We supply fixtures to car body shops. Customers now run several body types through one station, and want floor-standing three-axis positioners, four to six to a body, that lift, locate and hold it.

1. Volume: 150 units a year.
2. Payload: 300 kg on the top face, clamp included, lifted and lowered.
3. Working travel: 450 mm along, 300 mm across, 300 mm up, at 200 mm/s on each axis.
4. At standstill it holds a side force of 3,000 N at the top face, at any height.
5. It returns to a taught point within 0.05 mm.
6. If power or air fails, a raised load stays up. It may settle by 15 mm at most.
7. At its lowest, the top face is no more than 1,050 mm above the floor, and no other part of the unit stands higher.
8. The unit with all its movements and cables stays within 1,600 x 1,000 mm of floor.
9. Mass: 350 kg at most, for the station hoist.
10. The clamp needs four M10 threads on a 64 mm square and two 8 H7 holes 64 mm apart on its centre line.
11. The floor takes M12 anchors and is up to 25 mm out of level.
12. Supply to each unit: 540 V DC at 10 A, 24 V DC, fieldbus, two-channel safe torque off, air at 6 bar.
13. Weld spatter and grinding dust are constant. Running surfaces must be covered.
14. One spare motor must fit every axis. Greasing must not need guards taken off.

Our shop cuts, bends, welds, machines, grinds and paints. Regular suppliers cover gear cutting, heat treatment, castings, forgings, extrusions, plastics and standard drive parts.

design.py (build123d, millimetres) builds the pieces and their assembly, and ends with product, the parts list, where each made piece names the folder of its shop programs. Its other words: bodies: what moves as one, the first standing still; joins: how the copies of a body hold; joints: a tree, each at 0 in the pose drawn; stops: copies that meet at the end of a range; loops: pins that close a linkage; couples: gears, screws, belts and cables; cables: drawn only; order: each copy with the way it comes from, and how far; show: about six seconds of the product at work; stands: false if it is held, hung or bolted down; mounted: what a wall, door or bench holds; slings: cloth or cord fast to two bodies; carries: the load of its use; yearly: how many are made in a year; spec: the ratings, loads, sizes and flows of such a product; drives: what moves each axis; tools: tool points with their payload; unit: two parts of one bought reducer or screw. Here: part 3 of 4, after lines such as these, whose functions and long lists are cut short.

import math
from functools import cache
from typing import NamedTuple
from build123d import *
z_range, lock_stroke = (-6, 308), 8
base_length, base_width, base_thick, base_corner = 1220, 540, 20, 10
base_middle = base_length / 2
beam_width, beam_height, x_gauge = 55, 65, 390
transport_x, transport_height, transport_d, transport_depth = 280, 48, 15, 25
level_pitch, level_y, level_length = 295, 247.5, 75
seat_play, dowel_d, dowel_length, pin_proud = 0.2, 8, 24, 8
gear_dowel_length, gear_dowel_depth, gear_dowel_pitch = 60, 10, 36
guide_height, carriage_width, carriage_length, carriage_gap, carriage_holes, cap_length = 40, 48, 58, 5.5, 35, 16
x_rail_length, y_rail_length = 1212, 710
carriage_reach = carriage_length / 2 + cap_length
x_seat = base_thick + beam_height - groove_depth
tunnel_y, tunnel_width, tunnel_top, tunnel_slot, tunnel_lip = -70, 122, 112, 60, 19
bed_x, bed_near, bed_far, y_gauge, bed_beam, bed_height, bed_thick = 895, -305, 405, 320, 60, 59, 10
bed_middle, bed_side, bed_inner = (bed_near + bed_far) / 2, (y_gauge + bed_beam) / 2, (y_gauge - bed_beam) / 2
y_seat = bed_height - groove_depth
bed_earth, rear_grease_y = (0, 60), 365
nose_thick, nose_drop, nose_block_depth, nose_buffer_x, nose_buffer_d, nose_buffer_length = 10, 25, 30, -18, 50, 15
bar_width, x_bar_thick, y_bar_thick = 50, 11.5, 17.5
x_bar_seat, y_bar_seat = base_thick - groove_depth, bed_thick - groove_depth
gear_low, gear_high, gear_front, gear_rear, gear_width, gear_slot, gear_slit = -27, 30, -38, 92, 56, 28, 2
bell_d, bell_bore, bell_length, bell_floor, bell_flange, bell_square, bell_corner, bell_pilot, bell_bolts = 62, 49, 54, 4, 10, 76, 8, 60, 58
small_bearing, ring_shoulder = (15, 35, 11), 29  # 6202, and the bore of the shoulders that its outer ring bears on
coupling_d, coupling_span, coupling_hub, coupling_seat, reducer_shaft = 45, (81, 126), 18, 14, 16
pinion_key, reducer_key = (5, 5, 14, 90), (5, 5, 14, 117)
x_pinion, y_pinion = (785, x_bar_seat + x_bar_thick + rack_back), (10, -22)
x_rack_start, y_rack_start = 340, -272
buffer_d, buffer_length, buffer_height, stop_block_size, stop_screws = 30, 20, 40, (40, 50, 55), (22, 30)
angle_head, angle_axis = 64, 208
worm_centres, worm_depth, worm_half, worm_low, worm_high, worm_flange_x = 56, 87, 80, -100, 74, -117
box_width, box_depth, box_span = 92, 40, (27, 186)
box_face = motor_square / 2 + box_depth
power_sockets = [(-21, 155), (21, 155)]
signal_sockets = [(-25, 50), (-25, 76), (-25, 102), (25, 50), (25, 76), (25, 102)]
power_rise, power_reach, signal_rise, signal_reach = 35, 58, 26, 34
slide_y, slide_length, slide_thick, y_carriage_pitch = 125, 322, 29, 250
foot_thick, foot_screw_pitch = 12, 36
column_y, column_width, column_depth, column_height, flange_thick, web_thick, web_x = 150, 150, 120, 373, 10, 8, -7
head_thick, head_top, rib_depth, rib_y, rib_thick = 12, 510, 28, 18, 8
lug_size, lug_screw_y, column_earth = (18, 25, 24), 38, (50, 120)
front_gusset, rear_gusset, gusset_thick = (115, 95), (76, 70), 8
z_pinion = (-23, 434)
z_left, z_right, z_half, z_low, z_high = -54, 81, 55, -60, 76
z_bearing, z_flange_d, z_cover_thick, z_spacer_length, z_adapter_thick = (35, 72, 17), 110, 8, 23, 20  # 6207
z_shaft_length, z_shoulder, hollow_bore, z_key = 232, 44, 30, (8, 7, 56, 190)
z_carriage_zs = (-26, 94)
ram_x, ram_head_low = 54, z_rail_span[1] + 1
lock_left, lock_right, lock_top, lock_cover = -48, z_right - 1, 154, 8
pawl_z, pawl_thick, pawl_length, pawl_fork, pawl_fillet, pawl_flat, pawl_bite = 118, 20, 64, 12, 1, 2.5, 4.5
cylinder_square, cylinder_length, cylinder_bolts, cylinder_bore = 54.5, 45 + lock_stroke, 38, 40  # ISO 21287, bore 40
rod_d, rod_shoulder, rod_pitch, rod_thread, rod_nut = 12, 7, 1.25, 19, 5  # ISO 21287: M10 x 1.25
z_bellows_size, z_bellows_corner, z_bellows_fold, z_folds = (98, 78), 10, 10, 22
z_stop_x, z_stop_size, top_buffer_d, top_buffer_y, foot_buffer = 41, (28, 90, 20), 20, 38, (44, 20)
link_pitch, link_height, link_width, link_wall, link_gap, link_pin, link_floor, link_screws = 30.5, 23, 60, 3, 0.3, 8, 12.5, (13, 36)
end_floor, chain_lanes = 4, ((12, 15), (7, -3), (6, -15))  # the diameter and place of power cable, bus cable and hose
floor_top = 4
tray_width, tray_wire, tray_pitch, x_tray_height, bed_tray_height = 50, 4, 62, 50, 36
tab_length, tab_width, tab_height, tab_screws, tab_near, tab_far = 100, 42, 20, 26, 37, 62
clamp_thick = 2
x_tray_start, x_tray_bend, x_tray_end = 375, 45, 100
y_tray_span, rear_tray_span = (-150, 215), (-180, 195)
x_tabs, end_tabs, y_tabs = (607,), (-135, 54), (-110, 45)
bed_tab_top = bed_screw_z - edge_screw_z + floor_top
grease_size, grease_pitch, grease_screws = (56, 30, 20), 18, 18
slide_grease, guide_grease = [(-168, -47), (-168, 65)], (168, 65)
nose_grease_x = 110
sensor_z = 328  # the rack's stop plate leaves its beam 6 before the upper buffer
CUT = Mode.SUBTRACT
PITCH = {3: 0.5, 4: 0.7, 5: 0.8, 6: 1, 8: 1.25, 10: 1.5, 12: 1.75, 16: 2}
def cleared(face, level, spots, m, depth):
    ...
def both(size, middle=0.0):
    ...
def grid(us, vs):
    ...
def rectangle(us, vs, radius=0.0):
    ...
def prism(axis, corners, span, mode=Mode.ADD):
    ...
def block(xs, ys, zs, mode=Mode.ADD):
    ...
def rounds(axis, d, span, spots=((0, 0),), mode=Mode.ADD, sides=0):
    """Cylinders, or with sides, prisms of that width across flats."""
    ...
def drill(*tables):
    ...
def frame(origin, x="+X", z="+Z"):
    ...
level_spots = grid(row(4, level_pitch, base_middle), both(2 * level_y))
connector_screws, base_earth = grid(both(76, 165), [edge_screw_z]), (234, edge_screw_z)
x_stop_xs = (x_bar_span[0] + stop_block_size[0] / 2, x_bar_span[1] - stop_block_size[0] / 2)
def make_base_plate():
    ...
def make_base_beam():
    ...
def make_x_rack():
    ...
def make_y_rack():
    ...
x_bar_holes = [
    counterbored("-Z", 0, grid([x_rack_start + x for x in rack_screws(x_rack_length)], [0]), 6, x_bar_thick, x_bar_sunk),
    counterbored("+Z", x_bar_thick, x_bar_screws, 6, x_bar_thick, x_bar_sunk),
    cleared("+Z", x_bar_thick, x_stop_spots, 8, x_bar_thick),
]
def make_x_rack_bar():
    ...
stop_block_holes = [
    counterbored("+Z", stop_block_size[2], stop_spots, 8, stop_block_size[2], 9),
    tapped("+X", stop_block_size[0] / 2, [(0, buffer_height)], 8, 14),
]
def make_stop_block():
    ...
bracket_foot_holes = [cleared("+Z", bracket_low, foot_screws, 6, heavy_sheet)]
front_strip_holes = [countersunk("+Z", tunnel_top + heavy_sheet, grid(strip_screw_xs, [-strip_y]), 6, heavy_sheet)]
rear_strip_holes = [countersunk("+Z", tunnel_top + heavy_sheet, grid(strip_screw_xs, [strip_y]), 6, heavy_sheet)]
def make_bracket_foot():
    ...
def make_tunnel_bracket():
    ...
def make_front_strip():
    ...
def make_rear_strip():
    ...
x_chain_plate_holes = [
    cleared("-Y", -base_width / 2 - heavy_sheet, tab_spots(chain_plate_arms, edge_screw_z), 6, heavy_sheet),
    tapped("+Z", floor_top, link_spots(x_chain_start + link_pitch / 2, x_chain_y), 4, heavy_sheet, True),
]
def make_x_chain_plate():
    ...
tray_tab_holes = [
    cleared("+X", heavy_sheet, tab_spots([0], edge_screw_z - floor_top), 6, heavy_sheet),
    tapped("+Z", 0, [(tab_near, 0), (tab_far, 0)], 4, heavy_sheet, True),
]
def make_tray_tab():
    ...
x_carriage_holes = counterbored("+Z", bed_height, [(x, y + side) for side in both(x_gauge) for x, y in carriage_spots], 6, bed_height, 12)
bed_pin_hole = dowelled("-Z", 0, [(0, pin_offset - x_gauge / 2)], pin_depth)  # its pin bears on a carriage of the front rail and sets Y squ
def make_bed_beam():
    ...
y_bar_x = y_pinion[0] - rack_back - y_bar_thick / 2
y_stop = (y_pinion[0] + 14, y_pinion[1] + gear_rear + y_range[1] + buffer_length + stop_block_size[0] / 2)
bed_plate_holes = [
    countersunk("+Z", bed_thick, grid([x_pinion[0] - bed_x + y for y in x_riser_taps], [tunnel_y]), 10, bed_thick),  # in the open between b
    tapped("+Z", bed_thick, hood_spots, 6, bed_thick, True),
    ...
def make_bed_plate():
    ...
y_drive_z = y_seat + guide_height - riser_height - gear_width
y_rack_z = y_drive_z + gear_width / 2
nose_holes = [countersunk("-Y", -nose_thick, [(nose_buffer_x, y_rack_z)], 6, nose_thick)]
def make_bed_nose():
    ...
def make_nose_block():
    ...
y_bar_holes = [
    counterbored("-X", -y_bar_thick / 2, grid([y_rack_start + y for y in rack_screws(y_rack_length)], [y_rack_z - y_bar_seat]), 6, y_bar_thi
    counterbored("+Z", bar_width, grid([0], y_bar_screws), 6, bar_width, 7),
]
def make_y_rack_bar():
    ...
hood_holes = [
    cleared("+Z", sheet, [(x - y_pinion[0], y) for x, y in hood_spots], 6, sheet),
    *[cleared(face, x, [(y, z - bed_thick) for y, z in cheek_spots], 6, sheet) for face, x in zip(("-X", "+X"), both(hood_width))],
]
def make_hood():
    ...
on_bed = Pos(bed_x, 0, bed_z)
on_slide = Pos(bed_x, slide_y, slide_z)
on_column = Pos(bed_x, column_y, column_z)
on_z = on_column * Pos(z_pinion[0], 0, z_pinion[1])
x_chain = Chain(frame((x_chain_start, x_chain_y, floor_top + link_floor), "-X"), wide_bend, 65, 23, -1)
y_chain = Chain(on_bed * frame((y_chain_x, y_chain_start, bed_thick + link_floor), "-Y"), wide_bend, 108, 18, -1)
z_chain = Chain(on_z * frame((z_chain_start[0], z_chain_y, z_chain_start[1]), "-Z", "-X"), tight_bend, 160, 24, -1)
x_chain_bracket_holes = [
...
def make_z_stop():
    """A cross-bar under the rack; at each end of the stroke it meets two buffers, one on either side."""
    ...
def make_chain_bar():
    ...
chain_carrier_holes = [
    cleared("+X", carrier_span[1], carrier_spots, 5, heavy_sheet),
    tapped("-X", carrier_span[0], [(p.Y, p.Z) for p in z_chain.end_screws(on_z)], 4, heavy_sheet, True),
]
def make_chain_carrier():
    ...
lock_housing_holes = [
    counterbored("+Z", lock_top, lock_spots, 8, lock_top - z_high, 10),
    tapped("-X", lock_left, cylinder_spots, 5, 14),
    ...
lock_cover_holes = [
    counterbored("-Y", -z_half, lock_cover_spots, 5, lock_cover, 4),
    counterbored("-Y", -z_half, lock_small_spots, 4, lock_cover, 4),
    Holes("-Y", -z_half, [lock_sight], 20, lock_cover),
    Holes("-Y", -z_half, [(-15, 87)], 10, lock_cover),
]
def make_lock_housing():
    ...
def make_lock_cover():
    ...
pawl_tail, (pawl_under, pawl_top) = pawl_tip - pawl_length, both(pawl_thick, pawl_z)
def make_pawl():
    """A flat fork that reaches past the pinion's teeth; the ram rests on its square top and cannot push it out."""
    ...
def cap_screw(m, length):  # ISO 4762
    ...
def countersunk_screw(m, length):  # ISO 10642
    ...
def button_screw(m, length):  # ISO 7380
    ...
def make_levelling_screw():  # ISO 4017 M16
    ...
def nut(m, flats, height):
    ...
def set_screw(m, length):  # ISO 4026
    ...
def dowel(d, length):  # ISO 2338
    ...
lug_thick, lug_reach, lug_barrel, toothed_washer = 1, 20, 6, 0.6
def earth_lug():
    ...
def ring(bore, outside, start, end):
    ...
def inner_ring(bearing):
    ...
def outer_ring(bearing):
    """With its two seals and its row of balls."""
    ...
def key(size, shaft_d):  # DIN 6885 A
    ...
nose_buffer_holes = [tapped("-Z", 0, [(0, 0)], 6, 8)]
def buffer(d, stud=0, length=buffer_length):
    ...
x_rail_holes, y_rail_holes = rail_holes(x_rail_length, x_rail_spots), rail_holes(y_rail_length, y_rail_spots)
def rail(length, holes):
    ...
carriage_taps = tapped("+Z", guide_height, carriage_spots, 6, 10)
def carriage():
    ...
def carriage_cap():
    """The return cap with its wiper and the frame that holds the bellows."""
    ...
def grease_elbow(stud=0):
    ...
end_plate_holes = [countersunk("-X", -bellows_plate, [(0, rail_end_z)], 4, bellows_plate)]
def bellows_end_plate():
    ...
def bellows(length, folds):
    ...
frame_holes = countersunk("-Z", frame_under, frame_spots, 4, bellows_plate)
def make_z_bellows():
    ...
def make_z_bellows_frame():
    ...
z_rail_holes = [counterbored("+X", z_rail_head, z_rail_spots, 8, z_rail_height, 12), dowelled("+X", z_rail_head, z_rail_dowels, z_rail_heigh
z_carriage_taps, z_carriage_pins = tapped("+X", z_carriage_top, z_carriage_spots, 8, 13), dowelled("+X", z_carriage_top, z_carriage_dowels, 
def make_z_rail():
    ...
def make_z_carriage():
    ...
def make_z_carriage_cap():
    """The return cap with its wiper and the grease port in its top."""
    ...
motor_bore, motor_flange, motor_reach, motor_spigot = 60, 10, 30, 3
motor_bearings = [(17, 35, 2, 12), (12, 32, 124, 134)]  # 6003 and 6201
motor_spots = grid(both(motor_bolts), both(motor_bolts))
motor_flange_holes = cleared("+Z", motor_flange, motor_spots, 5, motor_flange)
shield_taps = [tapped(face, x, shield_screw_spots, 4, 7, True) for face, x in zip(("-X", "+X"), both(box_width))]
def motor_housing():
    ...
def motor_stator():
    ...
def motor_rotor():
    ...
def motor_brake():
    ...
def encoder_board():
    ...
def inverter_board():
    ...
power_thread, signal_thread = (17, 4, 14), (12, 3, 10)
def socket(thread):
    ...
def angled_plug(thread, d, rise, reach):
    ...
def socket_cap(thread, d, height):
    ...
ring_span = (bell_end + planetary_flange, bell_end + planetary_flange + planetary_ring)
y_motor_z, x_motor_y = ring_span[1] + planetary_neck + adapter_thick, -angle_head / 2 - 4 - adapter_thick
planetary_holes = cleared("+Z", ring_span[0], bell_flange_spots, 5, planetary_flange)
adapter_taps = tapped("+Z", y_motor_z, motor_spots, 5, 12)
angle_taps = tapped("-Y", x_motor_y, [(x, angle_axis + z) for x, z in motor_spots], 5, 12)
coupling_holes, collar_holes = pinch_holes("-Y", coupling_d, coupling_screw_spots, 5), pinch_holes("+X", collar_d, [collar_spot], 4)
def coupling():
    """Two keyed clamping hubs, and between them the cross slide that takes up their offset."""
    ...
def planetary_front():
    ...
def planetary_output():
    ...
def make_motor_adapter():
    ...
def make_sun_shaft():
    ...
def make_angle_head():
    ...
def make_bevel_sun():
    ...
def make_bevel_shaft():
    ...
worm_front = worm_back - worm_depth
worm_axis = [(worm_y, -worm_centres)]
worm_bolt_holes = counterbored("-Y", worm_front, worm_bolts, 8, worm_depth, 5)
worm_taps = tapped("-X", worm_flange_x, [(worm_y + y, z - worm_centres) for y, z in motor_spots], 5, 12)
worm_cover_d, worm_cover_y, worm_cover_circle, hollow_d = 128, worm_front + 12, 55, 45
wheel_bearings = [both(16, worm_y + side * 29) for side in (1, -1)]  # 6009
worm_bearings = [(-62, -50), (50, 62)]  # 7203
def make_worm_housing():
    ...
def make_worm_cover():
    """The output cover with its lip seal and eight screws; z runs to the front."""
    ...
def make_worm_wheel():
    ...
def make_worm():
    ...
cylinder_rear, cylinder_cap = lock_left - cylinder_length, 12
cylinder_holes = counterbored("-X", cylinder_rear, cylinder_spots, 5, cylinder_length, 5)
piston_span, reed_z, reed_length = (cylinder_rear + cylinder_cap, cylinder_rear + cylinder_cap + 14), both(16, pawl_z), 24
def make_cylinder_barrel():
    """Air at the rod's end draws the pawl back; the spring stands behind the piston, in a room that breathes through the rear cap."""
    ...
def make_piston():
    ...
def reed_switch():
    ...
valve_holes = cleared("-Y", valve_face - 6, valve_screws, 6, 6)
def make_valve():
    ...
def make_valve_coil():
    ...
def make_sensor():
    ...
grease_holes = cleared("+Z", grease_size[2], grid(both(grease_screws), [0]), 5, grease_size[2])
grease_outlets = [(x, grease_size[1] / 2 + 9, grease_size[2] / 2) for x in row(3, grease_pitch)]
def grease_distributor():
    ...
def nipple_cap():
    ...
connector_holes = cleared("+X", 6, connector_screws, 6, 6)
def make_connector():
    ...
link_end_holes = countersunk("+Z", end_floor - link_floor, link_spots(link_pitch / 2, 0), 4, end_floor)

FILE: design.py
@cache
def chain_link(eyes=True, pins=True):
    """From its eyes at x = 0 to its pins at one pitch; an end link lacks one of the two, and has a floor for four screws."""
    half, outer = link_height / 2, link_width / 2
    inner, crank, bar = outer - link_wall - link_gap, (half + 0.5, link_pitch - half - 0.5), both(13, link_pitch / 2)
    with BuildPart() as part:
        for side in (1, -1):
            eye, tongue = (side * (outer - link_wall), side * outer), (side * (inner - link_wall), side * inner)
            block((0, crank[1]), eye, both(link_height))
            block((crank[0], link_pitch), tongue, both(link_height))
            block(crank, (tongue[0], eye[1]), both(link_height))
            if eyes:
                rounds("Y", link_height, eye)
                rounds("Y", link_pin + link_gap, eye, mode=CUT)
            if pins:
                rounds("Y", link_height, tongue, [(link_pitch, 0)])
                rounds("Y", link_pin, (tongue[1], side * (outer - link_gap)), [(link_pitch, 0)])
        if not (eyes and pins):
            block(both(link_screws[0] + 11, link_pitch / 2), both(2 * (inner - link_wall - link_gap)), (-link_floor, end_floor - link_floor))
            block(crank, both(link_width), (-link_floor, 2 - half))
            drill(link_end_holes)
        else:
            block(bar, both(link_width), (-half, 2 - half))
            block(bar, both(link_width), (half - 2, half))
    return part.part


@cache
def strain_relief():
    """The split insert that snaps between the cheeks of an end link and grips each line."""
    span = both(5, link_pitch / 2)
    with BuildPart() as part:
        block(span, both(link_width - 4 * link_wall - 2 * link_gap), (end_floor - link_floor, link_height / 2 - 2))
        for d, y in chain_lanes:
            rounds("X", d, span, [(y, 0)], CUT)
    return part.part


def tray(height, length, leg=0.0):
    """Welded wire tray along x; with a leg it turns left and runs on along y."""
    r, side = tray_wire / 2, tray_width / 2 - tray_wire / 2 - 3
    hoop = [(side, height - r), (side, 5), (-side, 5), (-side, height - 5), (13 - side, height - 5)]
    runs = [(-9, r), (9, r), (side + 3, height / 2), (side + 3, height - 5), (-side - 3, 13), (-side - 3, height - 13), (9 - side, height - r)]
    stations = [Pos(x + r + 1, 0, 0) for x in range(0, int(length) - tray_wire, tray_pitch)]
    if leg:
        corner = Pos(length, x_tray_bend, 0)
        stations += [corner * Rot(0, 0, 45) * Pos(0, -x_tray_bend, 0), *(corner * Rot(0, 0, 90) * Pos(x + r, -x_tray_bend, 0) for x in range(0, int(leg) - tray_wire, tray_pitch))]
    with BuildPart() as cross:
        with BuildLine(Plane.YZ) as line:
            FilletPolyline(*hoop, radius=6)
        with BuildSketch(Plane((0, *hoop[0]), z_dir=(0, 0, 1))):
            Circle(r)
        sweep(path=line.wire())
    wires = []
    for y, z in runs:
        with BuildPart() as wire:
            with BuildLine() as line:
                if leg:
                    FilletPolyline((0, y, z), (length + x_tray_bend - y, y, z), (length + x_tray_bend - y, x_tray_bend + leg, z), radius=x_tray_bend - y)
                else:
                    Line((0, y, z), (length, y, z))
            with BuildSketch(Plane((0, y, z), x_dir=(0, 1, 0.3), z_dir=(1, 0, 0))):
                Circle(r)
            sweep(path=line.wire())
        wires.append(wire.part)
    with BuildPart() as part:
        add([station * cross.part for station in stations] + wires, clean=False)
    return part.part


clamp_holes = cleared("+Z", tray_wire + clamp_thick, [(0, 0)], 4, clamp_thick)


@cache
def tray_clamp():
    with BuildPart() as part:
        prism("Z", rectangle(both(26), both(14), 2), (tray_wire, tray_wire + clamp_thick))
        drill(clamp_holes)
    return part.part


# ---------------------------------------------------------------- where the copies stand

HERE = Location()


def spread(parents, places):
    return [parent * place for parent in parents for place in places]


def seats(parents, *tables, lift=0.0):
    return spread(parents, [seat for table in tables for seat in table.seats(lift)])


def pins(parents, *tables):
    """Dowels that stand 1 short of the floor of their blind holes."""
    return [seat for table in tables for seat in seats(parents, table, lift=1 - table.depth)]


tunnel = Pos(0, tunnel_y, 0)
tunnel_ends = [tunnel, Pos(base_length, tunnel_y, 0) * Rot(0, 0, 180)]
x_bar = tunnel * Pos(0, 0, x_bar_seat)
y_bar = on_bed * Pos(y_bar_x, 0, y_bar_seat)
bed_beams = [on_bed * Pos(x, 0, 0) for x in both(y_gauge)]
nose = on_bed * Pos(y_pinion[0], bed_near, 0)
hood = on_bed * Pos(y_pinion[0], 0, bed_thick)
foot = on_slide * Pos(0, 0, slide_thick)
stop_blocks = [x_bar * Pos(x_stop_xs[0], 0, x_bar_thick), x_bar * frame((x_stop_xs[1], 0, x_bar_thick), "-X"), on_bed * frame((*y_stop, bed_thick), "-Y")]

x_rails = [Pos(base_middle, y, x_seat) for y in both(x_gauge)]
y_rails = [beam * frame((0, bed_middle, y_seat), "+Y") for beam in bed_beams]
x_carriage_xs, y_carriage_xs = both(y_gauge, bed_x - base_middle), both(y_carriage_pitch, slide_y - bed_middle)
carriages = spread(x_rails, [Pos(x, 0, 0) for x in x_carriage_xs]) + spread(y_rails, [Pos(x, 0, 0) for x in y_carriage_xs])
rail_ends = [rail_place * Rot(0, 0, turn) * Pos(-length / 2, 0, 0) for rails, length in ((x_rails, x_rail_length), (y_rails, y_rail_length)) for rail_place in rails for turn in (0, 180)]
elbow_x, elbow_y, elbow_z = carriage_length / 2 + 6, (carriage_width - 1) / 2, 20
elbows = [place * frame((way * elbow_x, side * elbow_y, elbow_z), (-way, 0, 0), (0, side, 0)) for place, (side, way) in zip(carriages, grid((-1, 1), (-1, 1)))]
elbows += [place * frame((way * elbow_x, elbow_y, elbow_z), (way * 0.25, 0, 1), "+Y") for place, way in zip(carriages[4:], (-1, 1) * 2)]


def bellows_spans(length, xs):
    return [(-length / 2, xs[0] - carriage_reach), (xs[0] + carriage_reach, xs[1] - carriage_reach), (xs[1] + carriage_reach, length / 2)]


x_spans, y_spans = bellows_spans(x_rail_length, x_carriage_xs), bellows_spans(y_rail_length, y_carriage_xs)
x_folds, y_folds = (26, 10, 22), (12, 8, 12)  # drawn right out, each has 5% of its cloth in hand; pushed together, 2.5 a fold or more

gears = [frame((x_pinion[0], tunnel_y - gear_middle, x_pinion[1]), "+Z", "+Y"), on_bed * Pos(*y_pinion, y_drive_z)]
motors = [gears[0] * frame((0, x_motor_y, angle_axis), "+Z", "-Y"), gears[1] * Pos(0, 0, y_motor_z), on_z * frame((worm_flange_x, *worm_axis[0]), "+Z", "-X")]
z_shaft = on_z * frame((0, z_shaft_start, 0), "+X", "-Y")
z_cover, z_spacer = on_z * frame((0, z_half, 0), "+X", "+Y"), on_z * frame((0, -z_half, 0), "+X", "-Y")
z_adapter, shaft_cap = z_spacer * Pos(0, 0, z_spacer_length), on_z * frame((0, worm_front, 0), "+X", "-Y")
sensor = on_column * frame((head_face, 0, sensor_z), "+Y", "-X")
connector = Pos(base_length, 0, 0)
lugs = [on_column * frame((z_pinion[0] + lug_x, side * column_inner / 2, lug_top), (side, 0, 0)) for side in (-1, 1)]
x_riser = gears[0] * frame((gear_high, 0, gear_middle), "-Z", "+X")
risers = [gear * Pos(0, 0, gear_width) for gear in gears]
z_carriages = [on_z * Pos(0, 0, z) for z in z_carriage_zs]
grease_fittings = [
    *(gear * frame(gear_grease_ways[1].points()[0], (1, -1, 0)) for gear in gears),
    on_z * frame(z_grease_way.points()[0], "+X", "+Y"),
    *(on_z * frame(way.points()[0], "+Y", "+X") for way in guide_grease_ways),
]
earthed_screws = {0: "-X", 7: "+X"}  # of the twelve motor screws, and the way their lugs point
motor_seats = seats(motors, motor_flange_holes)
earth_lugs = [
    frame((base_length, *base_earth), "+Z", "+X"),
    on_bed * frame((*bed_earth, 0), "-X", "-Z"),
    on_column * frame((column_earth[0], -column_depth / 2, column_earth[1]), "+Z", "-Y"),
    *(motors[k // 4] * frame((*motor_spots[k % 4], motor_flange), way) for k, way in earthed_screws.items()),
]


def on_box(motor, spot, toward=(1, 0)):
    return motor * frame((spot[0], -box_face, spot[1]), (toward[0], 0, toward[1]), "-Y")


power_plugs = [
    on_box(motors[0], power_sockets[0], (-1, -0.35)),
    on_box(motors[0], power_sockets[1], (1, 0)),
    on_box(motors[1], power_sockets[0], (-1, 0)),
    on_box(motors[1], power_sockets[1], (1, 0)),
    on_box(motors[2], power_sockets[0], (-1, 0)),
]

signal_plugs = [
    on_box(motors[0], signal_sockets[2], (-1, 0)),
    on_box(motors[0], signal_sockets[5], (1, 0)),
    on_box(motors[1], signal_sockets[0], (1, 0.45)),
    on_box(motors[1], signal_sockets[1], (1, 0.45)),
    on_box(motors[2], signal_sockets[1], (1, 0.8)),
    on_box(motors[2], signal_sockets[0], (1, 0.8)),
    on_box(motors[1], signal_sockets[2], (1, 0.1)),
    on_box(motors[2], signal_sockets[2], (1, 0.8)),
]
spare_sockets = [on_box(motor, signal_sockets[k]) for motor, free in zip(motors, ((0, 1, 3, 4), (3, 4, 5), (3, 4, 5))) for k in free]

tabs = [frame((x, -base_width / 2, floor_top), "-Y") for x in x_tabs] + [Pos(base_length, y, floor_top) for y in end_tabs]
tabs += [on_bed * frame((-bed_side, y, bed_tab_top), "-X") for y in y_tabs] + [beam * frame((0, bed_far, bed_tab_top), "+Y") for beam in bed_beams]
tray_clamps = [tab * Pos(tab_far if k < len(x_tabs) else tab_near, 0, 0) for k, tab in enumerate(tabs)]
x_tray_y, end_tray_x = -base_width / 2 - tab_far, base_length + tab_near
distributors = [on_bed * frame((nose_grease_x, bed_near, bed_thick / 2), "-X", "-Y"), *(foot * frame((*p, foot_thick), "-Y") for p in slide_grease), on_bed * frame((0, rear_grease_y, 0), "+X", "-Z"), foot * frame((*guide_grease, foot_thick), "+Y")]
chains = {"x": x_chain, "y": y_chain, "z": z_chain}
chain_ends = [place for chain in chains.values() for place in (chain.places()[0], chain.places()[-1])]

at = {
    # Base
    "Base plate": [HERE],
    "Base beam": [Pos(base_middle, -x_gauge / 2, base_thick), frame((base_middle, x_gauge / 2, base_thick), "-X")],
    "Levelling washer": [Pos(*p, base_thick) for p in level_spots],
    "Levelling nut": [Pos(*p, base_thick + 3) for p in level_spots],
    "Levelling screw": [Pos(*p, level_length) for p in level_spots],
    "Transport screw": [frame((base_middle - transport_x, (x_gauge - beam_width) / 2, base_thick + transport_height), z="-Y")],
    "X rack bar": [x_bar],
    "X rack": [frame((x_rack_start, tunnel_y, x_pinion[1]), "-Z", "-Y")],
    "X rack screw": seats([x_bar], x_bar_holes[0]),
    "X bar screw": seats([x_bar], x_bar_holes[1]),
    "Stop block": stop_blocks,
    "Stop block screw": seats(stop_blocks[:2], stop_block_holes[0]),
    "Y stop screw": seats(stop_blocks[2:], stop_block_holes[0]),
    "Buffer": seats(stop_blocks, stop_block_holes[1]) + seats([foot], column_foot_holes[2]),
    "Bracket foot": tunnel_ends,
    "Tunnel bracket": tunnel_ends,
    "Bracket foot screw": seats(tunnel_ends, *bracket_foot_holes),
    "Front strip": [tunnel],
    "Rear strip": [tunnel],
    "Strip screw": seats([tunnel], *front_strip_holes, *rear_strip_holes),
    "X chain plate": [HERE],
    "X chain plate screw": seats([HERE], x_chain_plate_holes[0]),
    "Supply connector": [connector],
    "Connector screw": seats([connector], connector_holes),
    # Guides and bellows
    "X rail": x_rails,
    "Y rail": y_rails,
    "X rail screw": seats(x_rails, x_rail_holes[0]),
    "Y rail screw": seats(y_rails, y_rail_holes[0]),
    "Carriage": carriages,
    "Carriage cap": spread(carriages, [Rot(0, 0, 180), HERE]),
    "Grease elbow": elbows,
    "Bellows end plate": rail_ends,
    "End plate screw": seats(rail_ends, *end_plate_holes),
    "X front bellows": spread(x_rails, [Pos(x_spans[0][0], 0, 0)]),
    "X middle bellows": spread(x_rails, [Pos(x_spans[1][0], 0, 0)]),
    "X rear bellows": spread(x_rails, [Pos(x_spans[2][0], 0, 0)]),
    "Y front bellows": spread(y_rails, [Pos(y_spans[0][0], 0, 0)]),
    "Y middle bellows": spread(y_rails, [Pos(y_spans[1][0], 0, 0)]),
    "Y rear bellows": spread(y_rails, [Pos(y_spans[2][0], 0, 0)]),
    # Bed
    "Bed plate": [on_bed],
    "Bed beam": bed_beams,
    "Bed nose": [nose],
    "Nose block": [on_bed * Pos(y_pinion[0], 0, 0)],
    "Nose buffer": [nose * frame((nose_buffer_x, 0, y_rack_z), z="+Y")],
    "Nose screw": seats([nose], *nose_holes),
    "X carriage screw": seats(bed_beams, x_carriage_holes),
    "Squaring pin": pins(bed_beams, bed_pin_hole) + pins([on_slide], slide_pin_holes),
    "X riser screw": seats([on_bed], bed_plate_holes[0]),
    "Y rack bar": [y_bar],
    "Y rack": [on_bed * frame((y_pinion[0], y_rack_start, y_rack_z), "-X", "-Z")],
    "Y rack screw": seats([y_bar], y_bar_holes[0]),
    "Y bar screw": seats([y_bar], y_bar_holes[1]),
    "Hood": [hood],
    "Hood screw": seats([hood], *hood_holes),
    "X chain bracket": [on_bed],
    "Y chain plate": [on_bed],
    "Bed sheet screw": seats([on_bed], x_chain_bracket_holes[0], y_chain_plate_holes[0]),
    "Chain guard": [on_bed],
    "Guard screw": seats([on_bed], *guard_holes),
    # X and Y drives
    "Gear housing": gears,
    "Eccentric sleeve": gears,
    "Sleeve clamp screw": seats(gears, gear_clamp_holes),
    "Pinion shaft": gears,
    "Pinion inner ring": spread(gears, [Pos(0, 0, z) for z in pinion_seats]),
    "Pinion outer ring": spread(gears, [Pos(0, 0, z) for z in pinion_seats]),
    "Pinion key": gears,
    "Coupling housing": gears,
    "Flange clamp screw": seats(gears, sleeve_holes[0]),
    "Coupling": gears,
    "Coupling screw": seats(gears, coupling_holes[0]),
    "Sight plug": seats(gears, bell_holes[2]),
    "Riser": risers,
    "Stay screw": seats(risers[:1], riser_hole_table[0]),
    "X riser": [x_riser],
    "X gearbox screw": seats([x_riser], x_riser_holes[0]),
    "X reducer flange": gears[:1],
    "X reducer ring gear": gears[:1],
    "X reducer carrier": gears[:1],
    "X reducer angle head": gears[:1],
    "X reducer sun": gears[:1],
    "X reducer input": motors[:1],
    "Y reducer flange": gears[1:],
    "Y reducer ring gear": gears[1:],
    "Y reducer carrier": gears[1:],
    "Y reducer adapter": gears[1:],
    "Y reducer sun": motors[1:2],
    "Reducer screw": seats(gears, planetary_holes),
    "Grease plug": seats(gears, gear_grease_ways[0]),
    "Grease fitting": grease_fittings,
    # Motors of X, Y and Z
    "Motor housing": motors,
    "Motor stator": motors,
    "Motor rotor": motors,
    "Motor front bearing": motors,
    "Motor rear bearing": motors,
    "Motor brake": motors,
    "Motor encoder": motors,
    "Motor inverter": motors,
    "Power socket": [on_box(motor, spot) for motor in motors for spot in power_sockets],
    "Signal socket": [on_box(motor, spot) for motor in motors for spot in signal_sockets],
    "Motor screw": [seat * Pos(0, 0, (lug_thick + toothed_washer) * (k in earthed_screws)) for k, seat in enumerate(motor_seats)],
    "Collar screw": seats(motors, collar_holes[0]),
    "Motor shield": motors,
    "Shield screw": seats(motors, *shield_taps, lift=(shield_width - box_width) / 2),
    "Power plug": power_plugs,
    "Signal plug": signal_plugs,
    "Socket cap": [on_box(motors[2], power_sockets[1])],
    "Signal cap": spare_sockets,
    # Slide and column
    "Slide plate": [on_slide],
    "Y carriage screw": seats([on_slide], y_carriage_holes),
    "Y riser screw": seats([on_slide], y_riser_holes),
    "Gearbox dowel": pins(gears[1:], gear_dowel_holes),
    "Reference screw": seats([on_slide], slide_edge_holes[2], lift=13),
    "Reference nut": seats([on_slide], slide_edge_holes[2]),
    "Column foot": [foot],
    "Foot washer": seats([foot], column_foot_holes[0]),
    "Foot screw": seats([foot], column_foot_holes[0], lift=2),
    "Foot dowel": pins([on_slide], foot_dowel_holes),
    "Column flange": [on_column * Pos(0, y, 0) for y in (-column_depth / 2, column_inner / 2)],
    "Column web": [on_column],
    "Column shelf": [on_column],
    "Column lug": lugs,
    "Lug screw": seats(lugs, *lug_holes),
    "Front gusset": [on_column * frame((x, -column_depth / 2, 0), "-X") for x in both(column_width - gusset_thick)],
    "Rear gusset": [on_column * Pos(x, column_depth / 2, 0) for x in both(column_width - gusset_thick)],
    "Head plate": [on_column],
    "Head rib": [on_column * Pos(head_face, y, 0) for y in both(2 * rib_y)],
    "Head washer": seats([on_column], head_plate_holes[0]),
    "Head screw": seats([on_column], head_plate_holes[0], lift=2),
    "Y chain bracket": [on_slide],
    "Z chain bracket": [on_column],
    "Slide sheet screw": seats([on_slide], y_chain_bracket_holes[0]) + seats([on_column], z_chain_bracket_holes[0]),
    "Valve": [on_column],
    "Valve coil": [on_column],
    "Valve screw": seats([on_column], valve_holes),
    "Top sensor": [sensor],
    "Sensor nut": [sensor, sensor * Pos(0, 0, -head_thick - 6)],
    "Grease distributor": distributors,
    "Nipple cap": spread(distributors, [frame((x, -grease_size[1] / 2, z), z="-Y") for x, _, z in grease_outlets]),
    "Distributor screw": seats(distributors, grease_holes),
    # Z gearbox
    "Z housing": [on_z],
    "Z pinion shaft": [z_shaft],
    "Z inner ring": [z_shaft * Pos(0, 0, z) for z in z_seats],
    "Z outer ring": [z_shaft * Pos(0, 0, z) for z in z_seats],
    "Z key": [z_shaft],
    "Z bearing cover": [z_cover],
    "Z cover screw": seats([z_cover], *z_cover_holes),
    "Z spacer": [z_spacer],
    "Z adapter": [z_adapter],
    "Z adapter screw": seats([z_adapter], z_adapter_holes[0]),
    "Top buffer": seats([on_z], top_buffer_taps),
    "Z carriage": z_carriages,
    "Z carriage cap": spread(z_carriages, [Rot(180, 0, 0), HERE]),
    "Carriage dowel": pins(z_carriages, z_carriage_pins),
    "Z back plate": [on_z],
    "Z carriage screw": seats([on_z], back_plate_holes[0]),
    "Back plate screw": seats([on_z], back_plate_holes[1]),
    "Dowel": pins([on_z], *z_housing_holes[5:7]),
    "Worm housing": [on_z],
    "Worm cover": [on_z * frame((0, worm_cover_y, 0), z="-Y")],
    "Worm wheel": [on_z],
    "Wheel bearing": [on_z * frame((0, span[0], 0), z="+Y") for span in wheel_bearings],
    "Worm": motors[2:],
    "Worm bearing": [on_z * frame((span[0], *worm_axis[0]), "+Y", "+X") for span in worm_bearings],
    "Worm reducer screw": seats([on_z], worm_bolt_holes),
    "Shaft cap": [shaft_cap],
    "Shaft cap screw": seats([shaft_cap], *cap_holes),
    # Rack lock
    "Lock housing": [on_z],
    "Lock housing screw": seats([on_z], lock_housing_holes[0]),
    "Lock cover": [on_z],
    "Lock cover screw": seats([on_z], lock_cover_holes[0]),
    "Small cover screw": seats([on_z], lock_cover_holes[1]),
    "Pawl": [on_z],
    "Cylinder barrel": [on_z],
    "Rod nut": [on_z * frame((pawl_tail, 0, pawl_z), "+Y", "-X")],
    "Piston": [on_z],
    "Reed switch": [on_z * Pos(cylinder_rear + 8 + lock_stroke * k, -cylinder_square / 2, z) for k, z in enumerate(reed_z)],
    "Cylinder screw": seats([on_z], cylinder_holes),
    # What rises
    "Z rack": [on_z],
    "Z rail": [on_z],
    "Z rail screw": seats([on_z], z_rail_holes[0]),
    "Rail dowel": pins([on_z], z_rack_holes[1]),
    "Ram head": [on_z],
    "Ram head screw": seats([on_z], ram_head_holes[0]),
    "Top dowel": pins([on_z], z_rack_holes[4], ram_head_holes[2]),
    "Top plate": [on_z],
    "Z stop": [on_z],
    "Top plate screw": seats([on_z], top_plate_holes[0]),
    "Z stop screw": seats([on_z], *z_stop_holes),
    "Z bellows frame": [on_z],
    "Frame screw": seats([on_z], frame_holes),
    "Z bellows": [on_z * Pos(ram_x, 0, lock_top)],
    "Chain bar": [on_z],
    "Chain carrier": [on_z],
    "Carrier screw": seats([on_z], chain_carrier_holes[0]),
    # Chains, earth leads and trays
    "X chain link": x_chain.places()[1:-1],
    "Y chain link": y_chain.places()[1:-1],
    "Z chain link": z_chain.places()[1:-1],
    "Chain anchor": chain_ends[::2],
    "Chain driver": chain_ends[1::2],
    "Chain end screw": seats(chain_ends, link_end_holes),
    "Strain relief": chain_ends[:4],
    "Earth lug": earth_lugs,
    "Toothed washer": spread(earth_lugs, [Pos(0, 0, lug_thick)]),
    "Earth screw": spread(earth_lugs[:3], [Pos(0, 0, lug_thick + toothed_washer)]),
    "Tray tab": tabs,
    "Tab screw": seats(tabs, tray_tab_holes[0]),
    "X tray": [Pos(x_tray_start, x_tray_y, floor_top)],
    "Y tray": [on_bed * frame((-bed_side - tab_near, y_tray_span[1], bed_tab_top), "-Y")],
    "Rear tray": [on_bed * frame((rear_tray_span[1], bed_far + tab_near, bed_tab_top), "-X")],
    "Tray clamp": tray_clamps,
    "Tray clamp screw": seats(tray_clamps, clamp_holes),
}


def copies(name, piece):
    return [place * piece for place in at[name]]


if __name__ == "__main__":
    assembly = Compound(children=[
        *copies("Base plate", make_base_plate()),  # Base plate
        *copies("Base beam", make_base_beam()),  # Base beam
        *copies("Levelling washer", ring(17, 30, 0, 3)),  # Levelling washer
        *copies("Levelling nut", nut(16, 24, 14.8)),  # Levelling nut
        *copies("Levelling screw", make_levelling_screw()),  # Levelling screw
        *copies("Transport screw", cap_screw(10, 25)),  # Transport screw
        *copies("X rack bar", make_x_rack_bar()),  # X rack bar
        *copies("X rack", make_x_rack()),  # X rack
        *copies("X rack screw", cap_screw(6, 12)),  # X rack screw
        *copies("X bar screw", cap_screw(6, 16)),  # X bar screw
        *copies("Stop block", make_stop_block()),  # Stop block
        *copies("Stop block screw", cap_screw(8, 70)),  # Stop block screw
        *copies("Y stop screw", cap_screw(8, 55)),  # Y stop screw
        *copies("Buffer", buffer(buffer_d, 8)),  # Buffer
        *copies("Bracket foot", make_bracket_foot()),  # Bracket foot
        *copies("Tunnel bracket", make_tunnel_bracket()),  # Tunnel bracket
        *copies("Bracket foot screw", cap_screw(6, 16)),  # Bracket foot screw
        *copies("Front strip", make_front_strip()),  # Front strip
        *copies("Rear strip", make_rear_strip()),  # Rear strip
        *copies("Strip screw", countersunk_screw(6, 10)),  # Strip screw
        *copies("X chain plate", make_x_chain_plate()),  # X chain plate
        *copies("X chain plate screw", cap_screw(6, 12)),  # X chain plate screw
        *copies("Supply connector", make_connector()),  # Supply connector
        *copies("Connector screw", cap_screw(6, 16)),  # Connector screw
        *copies("X rail", rail(x_rail_length, x_rail_holes)),  # X rail
        *copies("Y rail", rail(y_rail_length, y_rail_holes)),  # Y rail
        *copies("X rail screw", cap_screw(6, 25)),  # X rail screw
        *copies("Y rail screw", cap_screw(6, 25)),  # Y rail screw
        *copies("Carriage", carriage()),  # Carriage
        *copies("Carriage cap", carriage_cap()),  # Carriage cap
        *copies("Grease elbow", grease_elbow()),  # Grease elbow
        *copies("Bellows end plate", bellows_end_plate()),  # Bellows end plate
        *copies("End plate screw", countersunk_screw(4, 10)),  # End plate screw
        *copies("X front bellows", bellows(x_spans[0][1] - x_spans[0][0], x_folds[0])),  # X front bellows
        *copies("X middle bellows", bellows(x_spans[1][1] - x_spans[1][0], x_folds[1])),  # X middle bellows
        *copies("X rear bellows", bellows(x_spans[2][1] - x_spans[2][0], x_folds[2])),  # X rear bellows
        *copies("Y front bellows", bellows(y_spans[0][1] - y_spans[0][0], y_folds[0])),  # Y front bellows
        *copies("Y middle bellows", bellows(y_spans[1][1] - y_spans[1][0], y_folds[1])),  # Y middle bellows
        *copies("Y rear bellows", bellows(y_spans[2][1] - y_spans[2][0], y_folds[2])),  # Y rear bellows
        *copies("Bed plate", make_bed_plate()),  # Bed plate
        *copies("Bed beam", make_bed_beam()),  # Bed beam
        *copies("Bed nose", make_bed_nose()),  # Bed nose
        *copies("Nose block", make_nose_block()),  # Nose block
        *copies("Nose buffer", buffer(nose_buffer_d, length=nose_buffer_length)),  # Nose buffer
        *copies("Nose screw", countersunk_screw(6, 16)),  # Nose screw
        *copies("X carriage screw", cap_screw(6, 55)),  # X carriage screw
        *copies("Squaring pin", dowel(dowel_d, dowel_length)),  # Squaring pin
        *copies("X riser screw", countersunk_screw(10, 30)),  # X riser screw
        *copies("Y rack bar", make_y_rack_bar()),  # Y rack bar
        *copies("Y rack", make_y_rack()),  # Y rack
        *copies("Y rack screw", cap_screw(6, 16)),  # Y rack screw
        *copies("Y bar screw", cap_screw(6, 50)),  # Y bar screw
        *copies("Hood", make_hood()),  # Hood
        *copies("Hood screw", cap_screw(6, 12)),  # Hood screw
        *copies("X chain bracket", make_x_chain_bracket()),  # X chain bracket
        *copies("Y chain plate", make_y_chain_plate()),  # Y chain plate
        *copies("Bed sheet screw", cap_screw(6, 12)),  # Bed sheet screw
        *copies("Chain guard", make_chain_guard()),  # Chain guard
        *copies("Guard screw", cap_screw(4, 8)),  # Guard screw
        *copies("Gear housing", make_gear_housing()),  # Gear housing
        *copies("Eccentric sleeve", make_eccentric_sleeve()),  # Eccentric sleeve
        *copies("Sleeve clamp screw", cap_screw(6, 40)),  # Sleeve clamp screw
        *copies("Pinion shaft", make_pinion_shaft()),  # Pinion shaft
        *copies("Pinion inner ring", inner_ring(small_bearing)),  # Pinion inner ring
        *copies("Pinion outer ring", outer_ring(small_bearing)),  # Pinion outer ring
        *copies("Pinion key", key(pinion_key, coupling_seat)),  # Pinion key
        *copies("Coupling housing", make_coupling_housing()),  # Coupling housing
        *copies("Flange clamp screw", cap_screw(6, 25)),  # Flange clamp screw
        *copies("Coupling", coupling()),  # Coupling
        *copies("Coupling screw", cap_screw(5, 16)),  # Coupling screw
        *copies("Sight plug", set_screw(6, 6)),  # Sight plug
        *copies("Riser", make_riser()),  # Riser
        *copies("Stay screw", cap_screw(10, 45)),  # Stay screw
        *copies("X riser", make_x_riser()),  # X riser
        *copies("X gearbox screw", cap_screw(10, 35)),  # X gearbox screw
        *copies("X reducer flange", planetary_front()),  # X reducer flange
        *copies("X reducer ring gear", ring(50, bell_d, *ring_span)),  # X reducer ring gear
        *copies("X reducer carrier", planetary_output()),  # X reducer carrier
        *copies("X reducer angle head", make_angle_head()),  # X reducer angle head
        *copies("X reducer sun", make_bevel_sun()),  # X reducer sun
        *copies("X reducer input", make_bevel_shaft()),  # X reducer input
        *copies("Y reducer flange", planetary_front()),  # Y reducer flange
        *copies("Y reducer ring gear", ring(50, bell_d, *ring_span)),  # Y reducer ring gear
        *copies("Y reducer carrier", planetary_output()),  # Y reducer carrier
        *copies("Y reducer adapter", make_motor_adapter()),  # Y reducer adapter
        *copies("Y reducer sun", make_sun_shaft()),  # Y reducer sun
        *copies("Reducer screw", cap_screw(5, 20)),  # Reducer screw
        *copies("Grease plug", set_screw(6, 6)),  # Grease plug
        *copies("Grease fitting", grease_elbow(6)),  # Grease fitting
        *copies("Motor housing", motor_housing()),  # Motor housing
        *copies("Motor stator", motor_stator()),  # Motor stator
        *copies("Motor rotor", motor_rotor()),  # Motor rotor
        *copies("Motor front bearing", ring(*motor_bearings[0])),  # Motor front bearing
        *copies("Motor rear bearing", ring(*motor_bearings[1])),  # Motor rear bearing
        *copies("Motor brake", motor_brake()),  # Motor brake
        *copies("Motor encoder", encoder_board()),  # Motor encoder
        *copies("Motor inverter", inverter_board()),  # Motor inverter
        *copies("Power socket", socket(power_thread)),  # Power socket
        *copies("Signal socket", socket(signal_thread)),  # Signal socket
        *copies("Motor screw", cap_screw(5, 20)),  # Motor screw
        *copies("Collar screw", cap_screw(4, 12)),  # Collar screw
        *copies("Motor shield", make_motor_shield()),  # Motor shield
        *copies("Shield screw", button_screw(4, 8)),  # Shield screw
        *copies("Power plug", angled_plug(power_thread, 22, power_rise, power_reach)),  # Power plug
        *copies("Signal plug", angled_plug(signal_thread, 15, signal_rise, signal_reach)),  # Signal plug
        *copies("Socket cap", socket_cap(power_thread, 22, 16)),  # Socket cap
        *copies("Signal cap", socket_cap(signal_thread, 13, 2)),  # Signal cap
        *copies("Slide plate", make_slide_plate()),  # Slide plate
        *copies("Y carriage screw", cap_screw(6, 30)),  # Y carriage screw
        *copies("Y riser screw", cap_screw(10, 60)),  # Y riser screw
        *copies("Gearbox dowel", dowel(dowel_d, gear_dowel_length)),  # Gearbox dowel
        *copies("Reference screw", cap_screw(8, 25)),  # Reference screw
        *copies("Reference nut", nut(8, 13, 6.8)),  # Reference nut
        *copies("Column foot", make_column_foot()),  # Column foot
        *copies("Foot washer", ring(10.5, 20, 0, 2)),  # Foot washer
        *copies("Foot screw", cap_screw(10, 30)),  # Foot screw
        *copies("Foot dowel", dowel(dowel_d, dowel_length)),  # Foot dowel
        *copies("Column flange", make_column_flange()),  # Column flange
        *copies("Column web", make_column_web()),  # Column web
        *copies("Column shelf", make_column_shelf()),  # Column shelf
        *copies("Column lug", make_column_lug()),  # Column lug
        *copies("Lug screw", cap_screw(8, 40)),  # Lug screw
        *copies("Front gusset", make_front_gusset()),  # Front gusset

        *copies("Rear gusset", make_rear_gusset()),  # Rear gusset
        *copies("Head plate", make_head_plate()),  # Head plate
        *copies("Head rib", make_head_rib()),  # Head rib
        *copies("Head washer", ring(10.5, 20, 0, 2)),  # Head washer
        *copies("Head screw", cap_screw(10, 30)),  # Head screw
        *copies("Y chain bracket", make_y_chain_bracket()),  # Y chain bracket
        *copies("Z chain bracket", make_z_chain_bracket()),  # Z chain bracket
        *copies("Slide sheet screw", cap_screw(6, 12)),  # Slide sheet screw
        *copies("Valve", make_valve()),  # Valve
        *copies("Valve coil", make_valve_coil()),  # Valve coil
        *copies("Valve screw", cap_screw(6, 16)),  # Valve screw
        *copies("Top sensor", make_sensor()),  # Top sensor
        *copies("Sensor nut", nut(12, 18, 6)),  # Sensor nut
        *copies("Grease distributor", grease_distributor()),  # Grease distributor
        *copies("Nipple cap", nipple_cap()),  # Nipple cap
        *copies("Distributor screw", cap_screw(5, 30)),  # Distributor screw
        *copies("Z housing", make_z_housing()),  # Z housing
        *copies("Z pinion shaft", make_z_pinion_shaft()),  # Z pinion shaft
        *copies("Z inner ring", inner_ring(z_bearing)),  # Z inner ring
        *copies("Z outer ring", outer_ring(z_bearing)),  # Z outer ring
        *copies("Z key", key(z_key, hollow_bore)),  # Z key
        *copies("Z bearing cover", make_z_bearing_cover()),  # Z bearing cover
        *copies("Z cover screw", cap_screw(8, 25)),  # Z cover screw
        *copies("Z spacer", make_z_spacer()),  # Z spacer
        *copies("Z adapter", make_z_adapter()),  # Z adapter
        *copies("Z adapter screw", cap_screw(8, 50)),  # Z adapter screw
        *copies("Top buffer", buffer(top_buffer_d, 6)),  # Top buffer
        *copies("Z carriage", make_z_carriage()),  # Z carriage
        *copies("Z carriage cap", make_z_carriage_cap()),  # Z carriage cap
        *copies("Carriage dowel", dowel(dowel_d, dowel_length)),  # Carriage dowel
        *copies("Z back plate", make_z_back_plate()),  # Z back plate
        *copies("Z carriage screw", cap_screw(8, 30)),  # Z carriage screw
        *copies("Back plate screw", cap_screw(8, 60)),  # Back plate screw
        *copies("Dowel", dowel(dowel_d, dowel_length)),  # Dowel
        *copies("Worm housing", make_worm_housing()),  # Worm housing
        *copies("Worm cover", make_worm_cover()),  # Worm cover
        *copies("Worm wheel", make_worm_wheel()),  # Worm wheel
        *copies("Wheel bearing", ring(hollow_d + 0.04, 75, 0, 16)),  # Wheel bearing
        *copies("Worm", make_worm()),  # Worm
        *copies("Worm bearing", ring(17, 40, 0, 12)),  # Worm bearing
        *copies("Worm reducer screw", cap_screw(8, 100)),  # Worm reducer screw
        *copies("Shaft cap", make_shaft_cap()),  # Shaft cap
        *copies("Shaft cap screw", cap_screw(8, 30)),  # Shaft cap screw
        *copies("Lock housing", make_lock_housing()),  # Lock housing
        *copies("Lock housing screw", cap_screw(8, 80)),  # Lock housing screw
        *copies("Lock cover", make_lock_cover()),  # Lock cover
        *copies("Lock cover screw", cap_screw(5, 12)),  # Lock cover screw
        *copies("Small cover screw", cap_screw(4, 12)),  # Small cover screw
        *copies("Pawl", make_pawl()),  # Pawl
        *copies("Cylinder barrel", make_cylinder_barrel()),  # Cylinder barrel
        *copies("Rod nut", nut(10, 16, rod_nut)),  # Rod nut
        *copies("Piston", make_piston()),  # Piston
        *copies("Reed switch", reed_switch()),  # Reed switch
        *copies("Cylinder screw", cap_screw(5, 60)),  # Cylinder screw
        *copies("Z rack", make_z_rack()),  # Z rack
        *copies("Z rail", make_z_rail()),  # Z rail
        *copies("Z rail screw", cap_screw(8, 30)),  # Z rail screw
        *copies("Rail dowel", dowel(dowel_d, dowel_length)),  # Rail dowel
        *copies("Ram head", make_ram_head()),  # Ram head
        *copies("Ram head screw", cap_screw(12, 40)),  # Ram head screw
        *copies("Top dowel", dowel(dowel_d, dowel_length)),  # Top dowel
        *copies("Top plate", make_top_plate()),  # Top plate
        *copies("Z stop", make_z_stop()),  # Z stop
        *copies("Top plate screw", cap_screw(10, 25)),  # Top plate screw
        *copies("Z stop screw", countersunk_screw(10, 40)),  # Z stop screw
        *copies("Z bellows frame", make_z_bellows_frame()),  # Z bellows frame
        *copies("Frame screw", countersunk_screw(4, 10)),  # Frame screw
        *copies("Z bellows", make_z_bellows()),  # Z bellows
        *copies("Chain bar", make_chain_bar()),  # Chain bar
        *copies("Chain carrier", make_chain_carrier()),  # Chain carrier
        *copies("Carrier screw", cap_screw(5, 12)),  # Carrier screw
        *copies("X chain link", chain_link()),  # X chain link
        *copies("Y chain link", chain_link()),  # Y chain link
        *copies("Z chain link", chain_link()),  # Z chain link
        *copies("Chain anchor", chain_link(eyes=False)),  # Chain anchor
        *copies("Chain driver", chain_link(pins=False)),  # Chain driver
        *copies("Chain end screw", countersunk_screw(4, 8)),  # Chain end screw
        *copies("Strain relief", strain_relief()),  # Strain relief
        *copies("Earth lug", earth_lug()),  # Earth lug
        *copies("Toothed washer", ring(5.3, 10, 0, toothed_washer)),  # Toothed washer
        *copies("Earth screw", cap_screw(5, 8)),  # Earth screw
        *copies("Tray tab", make_tray_tab()),  # Tray tab
        *copies("Tab screw", cap_screw(6, 12)),  # Tab screw
        *copies("X tray", tray(x_tray_height, end_tray_x - x_tray_bend - x_tray_start, x_tray_end - x_tray_y - x_tray_bend)),  # X tray
        *copies("Y tray", tray(bed_tray_height, y_tray_span[1] - y_tray_span[0])),  # Y tray
        *copies("Rear tray", tray(bed_tray_height, rear_tray_span[1] - rear_tray_span[0])),  # Rear tray
        *copies("Tray clamp", tray_clamp()),  # Tray clamp
        *copies("Tray clamp screw", button_screw(4, 10)),  # Tray clamp screw
    ])

# ---------------------------------------------------------------- the product


def every(*names):
    return [f"{name}-{k + 1}" for name in names for k in range(len(at[name]))]


def share(name, k, of):
    """The k-th of so many equal shares of a piece's copies."""
    count = len(at[name]) // of
    return every(name)[k * count : (k + 1) * count]


def some(name, *numbers):
    return [f"{name}-{k}" for k in numbers]


def world(place, p=(0, 0, 0)):
    return [round(v, 3) for v in (place * Pos(*p)).position]


def heading(place, way=(0, 0, 1)):
    return [round(v, 4) for v in (place * Pos(*way)).position - place.position]


def made(material, finish, *names):
    return {name: {"folder": name.lower().replace(" ", "_"), "material": material, "finish": finish} for name in names}


def standard(size, *names):
    return {name: {"bought": size, "finish": "zinc steel"} for name in names}


def bought(what, material, finish, grams, *tables, threads=()):
    threads = [*threads, *(thread for table in tables if table.tap for thread in table.threads())]
    return {"bought": what, "material": material, "finish": finish, "grams": grams, **({"threads": threads} if threads else {})}


def fine_thread(male, d, start, end):
    return {"male": male, "d": d, "pitch": 1, "from": [0, 0, start], "to": [0, 0, end]}


STEEL, SHEET, ALUMINIUM = "mild steel S235", "steel DC01", "aluminium 6061-T6"
LIGHT_GREY, BLUE_GREY, YELLOW, BLACK = "#ccd4da paint", "#8593a3 paint", "#e9b414 paint", "black paint"
MOTOR = "servo motor with inverter, 6 Nm brake and absolute encoder, 540 V DC, 2.6 Nm, 7.8 Nm peak, 3000 rpm, IP65"
GUIDE, Z_GUIDE = "linear guide size 25, rail and carriage", "linear roller guide size 35, matched rail and two preloaded carriages"
X_REDUCER, Y_REDUCER = "right-angle planetary reducer size 60, 12:1", "planetary reducer size 60, 12:1"
WORM, CYLINDER = "servo worm reducer, 56 mm centres, 47:1", "compact pneumatic cylinder ISO 21287, bore 40, stroke 8, single acting, extended by its spring, two reed switches"
VALVE, GREASE, CHAIN = "normally closed 3/2 solenoid valve 24 V 2 W, 10 bar, spring return, with throttled exhaust and sensor junction", "grease distributor, three outlets", "cable chain series 15, 50 x 18 inside"
HORIZONTAL_BELLOWS = [f"{axis} {which} bellows" for axis in "XY" for which in ("front", "middle", "rear")]

pieces = {
    **made(STEEL, LIGHT_GREY, "Base plate", "Base beam"),
    **made(STEEL, YELLOW, "Bed plate", "Bed beam", "Bed nose", "Nose block", "Slide plate", "Column foot", "Column flange", "Column web", "Column shelf"),
    **made(STEEL, YELLOW, "Front gusset", "Rear gusset", "Head plate", "Head rib", "Column lug", "Top plate", "Chain bar"),
    **made(STEEL, BLUE_GREY, "Bracket foot", "Tunnel bracket", "X chain plate", "X chain bracket", "Y chain plate"),
    **made(STEEL, BLUE_GREY, "Y chain bracket", "Z chain bracket", "Chain carrier", "Tray tab"),
    **made(SHEET, BLUE_GREY, "Hood", "Chain guard"),
    **made(SHEET, BLUE_GREY, "Front strip", "Rear strip"),  # at 4 mm this soft grade is sold hot rolled, as DD11
    **made(SHEET, BLACK, "Motor shield"),
    **made(STEEL, "blackened steel", "X rack bar", "Y rack bar", "Stop block", "Ram head"),
    **made("steel C45", "blackened steel", "Eccentric sleeve", "Shaft cap", "Z stop"),
    **made("alloy steel 42CrMo4", "steel", "X rack", "Y rack", "Z rack", "Pawl"),
    **made("case-hardening steel 16MnCr5", "steel", "Pinion shaft", "Z pinion shaft"),
    **made(ALUMINIUM, "aluminium", "Gear housing", "Riser", "X riser", "Z housing", "Z back plate", "Z bearing cover", "Z spacer", "Lock housing", "Lock cover"),
    **made(ALUMINIUM, "#1c1c1e anodised", "Coupling housing", "Z adapter"),
    # Cap screws are of class 10.9, and all screws go in with medium thread locker.
    **standard("ISO4762 M4x8", "Guard screw"),
    **standard("ISO4762 M4x12", "Collar screw", "Small cover screw"),
    **standard("ISO4762 M5x8", "Earth screw"),
    **standard("ISO4762 M5x12", "Lock cover screw", "Carrier screw"),
    **standard("ISO4762 M5x16", "Coupling screw"),
    **standard("ISO4762 M5x20", "Motor screw", "Reducer screw"),
    **standard("ISO4762 M5x30", "Distributor screw"),
    **standard("ISO4762 M5x60", "Cylinder screw"),
    **standard("ISO4762 M6x12", "X rack screw", "X chain plate screw", "Hood screw", "Bed sheet screw", "Slide sheet screw", "Tab screw"),
    **standard("ISO4762 M6x16", "X bar screw", "Y rack screw", "Bracket foot screw", "Connector screw", "Valve screw"),
    **standard("ISO4762 M6x25", "X rail screw", "Y rail screw", "Flange clamp screw"),
    **standard("ISO4762 M6x30", "Y carriage screw"),
    **standard("ISO4762 M6x40", "Sleeve clamp screw"),  # tightened to 5 Nm only: they clamp over the bearings
    **standard("ISO4762 M6x50", "Y bar screw"),
    **standard("ISO4762 M6x55", "X carriage screw"),
    **standard("ISO4762 M8x25", "Z cover screw", "Reference screw"),
    **standard("ISO4762 M8x30", "Z carriage screw", "Z rail screw", "Shaft cap screw"),
    **standard("ISO4762 M8x40", "Lug screw"),
    **standard("ISO4762 M8x50", "Z adapter screw"),
    **standard("ISO4762 M8x55", "Y stop screw"),
    **standard("ISO4762 M8x60", "Back plate screw"),
    **standard("ISO4762 M8x70", "Stop block screw"),
    **standard("ISO4762 M8x80", "Lock housing screw"),
    **standard("ISO4762 M8x100", "Worm reducer screw"),
    **standard("ISO4762 M10x25", "Transport screw", "Top plate screw"),
    **standard("ISO4762 M10x30", "Foot screw", "Head screw"),
    **standard("ISO4762 M10x35", "X gearbox screw"),
    **standard("ISO4762 M10x45", "Stay screw"),
    **standard("ISO4762 M10x60", "Y riser screw"),
    **standard("ISO4762 M12x40", "Ram head screw"),
    **standard("ISO10642 M4x8", "Chain end screw"),
    **standard("ISO10642 M4x10", "End plate screw", "Frame screw"),
    **standard("ISO10642 M6x10", "Strip screw"),
    **standard("ISO10642 M6x16", "Nose screw"),
    **standard("ISO10642 M10x30", "X riser screw"),
    **standard("ISO10642 M10x40", "Z stop screw"),
    **standard("ISO7380 M4x8", "Shield screw"),
    **standard("ISO7380 M4x10", "Tray clamp screw"),
    **standard("ISO4026 M6x6", "Grease plug", "Sight plug"),
    **standard(f"ISO2338 {dowel_d}x{dowel_length}", "Dowel", "Squaring pin", "Foot dowel", "Carriage dowel", "Rail dowel", "Top dowel"),
    **standard(f"ISO2338 {dowel_d}x{gear_dowel_length}", "Gearbox dowel"),
    **standard("ISO4035 M10x1.25", "Rod nut"),
    **standard(f"ISO4017 M16x{level_length}", "Levelling screw"),
    **standard("ISO4032 M16", "Levelling nut"),
    **standard("ISO4032 M8", "Reference nut"),
    **standard("ISO4035 M12x1", "Sensor nut"),
    **standard("ISO7089 M16", "Levelling washer"),
    **standard("ISO7089 M10", "Foot washer", "Head washer"),
    "Pinion inner ring": {"bought": "BEARING 6202"},
    "Pinion outer ring": {"bought": "BEARING 6202"},
    "Z inner ring": bought("ball bearing 6207-2RS", "steel", "steel", 95),
    "Z outer ring": bought("ball bearing 6207-2RS", "steel", "steel", 200),
    "Pinion key": bought("parallel key DIN 6885 A 5 x 5 x 14", "steel", "steel", 2.5),
    "Z key": bought("parallel key DIN 6885 A 8 x 7 x 56", "steel", "steel", 24),
    "Buffer": bought("polyurethane buffer 30 x 20 with M8 stud", "TPU", "#d9c58a plastic", 24, threads=[{**fine_thread(True, 8, 0, -10), "pitch": PITCH[8]}]),
    "Top buffer": bought("polyurethane buffer 20 x 20 with M6 stud", "TPU", "#d9c58a plastic", 10, threads=[fine_thread(True, 6, 0, -10)]),
    "Nose buffer": bought("polyurethane buffer 50 x 15, tapped M6", "TPU", "#d9c58a plastic", 38, *nose_buffer_holes),
    "X rail": bought(GUIDE, "steel", "steel", 3900, *x_rail_holes),
    "Y rail": bought(GUIDE, "steel", "steel", 2285, *y_rail_holes),
    "Carriage": bought(GUIDE, "steel", "#6b6d72 steel", 480, carriage_taps),
    "Carriage cap": bought(GUIDE, "PA6", "black plastic", 25),
    "Grease elbow": bought(GUIDE, "brass", "nickel", 7),
    "Grease fitting": bought("swivel elbow M6 for 5 mm tube", "brass", "nickel", 8, threads=[fine_thread(True, 6, 0, -6)]),
    "Z rail": bought(Z_GUIDE, "steel", "steel", 3950),
    "Z carriage": bought(Z_GUIDE, "steel", "steel", 1300, z_carriage_taps),
    "Z carriage cap": bought(Z_GUIDE, "PA6", "black plastic", 50),
    "Bellows end plate": bought("bellows end frame 55 x 38", "steel", BLACK, 45),
    **{name: bought(f"folded bellows 55 x 34, aluminised, {folds} folds", "fabric", "aluminium", 2 * folds) for name, folds in zip(HORIZONTAL_BELLOWS, x_folds + y_folds)},
    "Z bellows": bought(f"folded bellows 98 x 78, coated, {z_folds} folds", "fabric", "black fabric", 70),
    "Z bellows frame": bought("bellows end frame 98 x 78", "aluminium", "aluminium", 25),
    "Coupling": bought("steel cross-slide coupling 45 x 45 with keyed clamping hubs, 14 and 16 mm, 66 Nm, 132 Nm peak", "steel", "steel", 420, *coupling_holes),
    "X reducer flange": bought(X_REDUCER, "aluminium", "aluminium", 170),
    "X reducer ring gear": bought(X_REDUCER, "steel", "#8f979c paint", 380),
    "X reducer carrier": bought(X_REDUCER, "steel", "steel", 420),
    "X reducer angle head": bought(X_REDUCER, "aluminium", "aluminium", 790, angle_taps),
    "X reducer sun": bought(X_REDUCER, "steel", "steel", 70),
    "X reducer input": bought(X_REDUCER, "steel", "steel", 240, *collar_holes),
    "Y reducer flange": bought(Y_REDUCER, "aluminium", "aluminium", 170),
    "Y reducer ring gear": bought(Y_REDUCER, "steel", "#8f979c paint", 380),
    "Y reducer carrier": bought(Y_REDUCER, "steel", "steel", 420),
    "Y reducer adapter": bought(Y_REDUCER, "aluminium", "aluminium", 430, adapter_taps),
    "Y reducer sun": bought(Y_REDUCER, "steel", "steel", 190, *collar_holes),
    "Worm housing": bought(WORM, "aluminium", "aluminium", 2900, worm_taps),
    "Worm cover": bought(WORM, "aluminium", "aluminium", 400),
    "Worm wheel": bought(WORM, "bronze", "bronze", 1500),
    "Wheel bearing": bought(WORM, "steel", "steel", 240),
    "Worm": bought(WORM, "steel", "steel", 520, *collar_holes),
    "Worm bearing": bought(WORM, "steel", "steel", 65),
    "Motor housing": bought(MOTOR, "aluminium", BLACK, 1450, *shield_taps),
    "Motor stator": bought(MOTOR, "steel", "copper", 1100),
    "Motor rotor": bought(MOTOR, "steel", "steel", 850),
    "Motor front bearing": bought(MOTOR, "steel", "steel", 39),
    "Motor rear bearing": bought(MOTOR, "steel", "steel", 37),
    "Motor brake": bought(MOTOR, "steel", "zinc steel", 480),
    "Motor encoder": bought(MOTOR, "FR4", "green plastic", 12),
    "Motor inverter": bought(MOTOR, "FR4", "green plastic", 130),
    "Power socket": bought(MOTOR, "brass", "nickel", 15, threads=[fine_thread(True, *power_thread)]),
    "Signal socket": bought(MOTOR, "brass", "nickel", 6, threads=[fine_thread(True, *signal_thread)]),
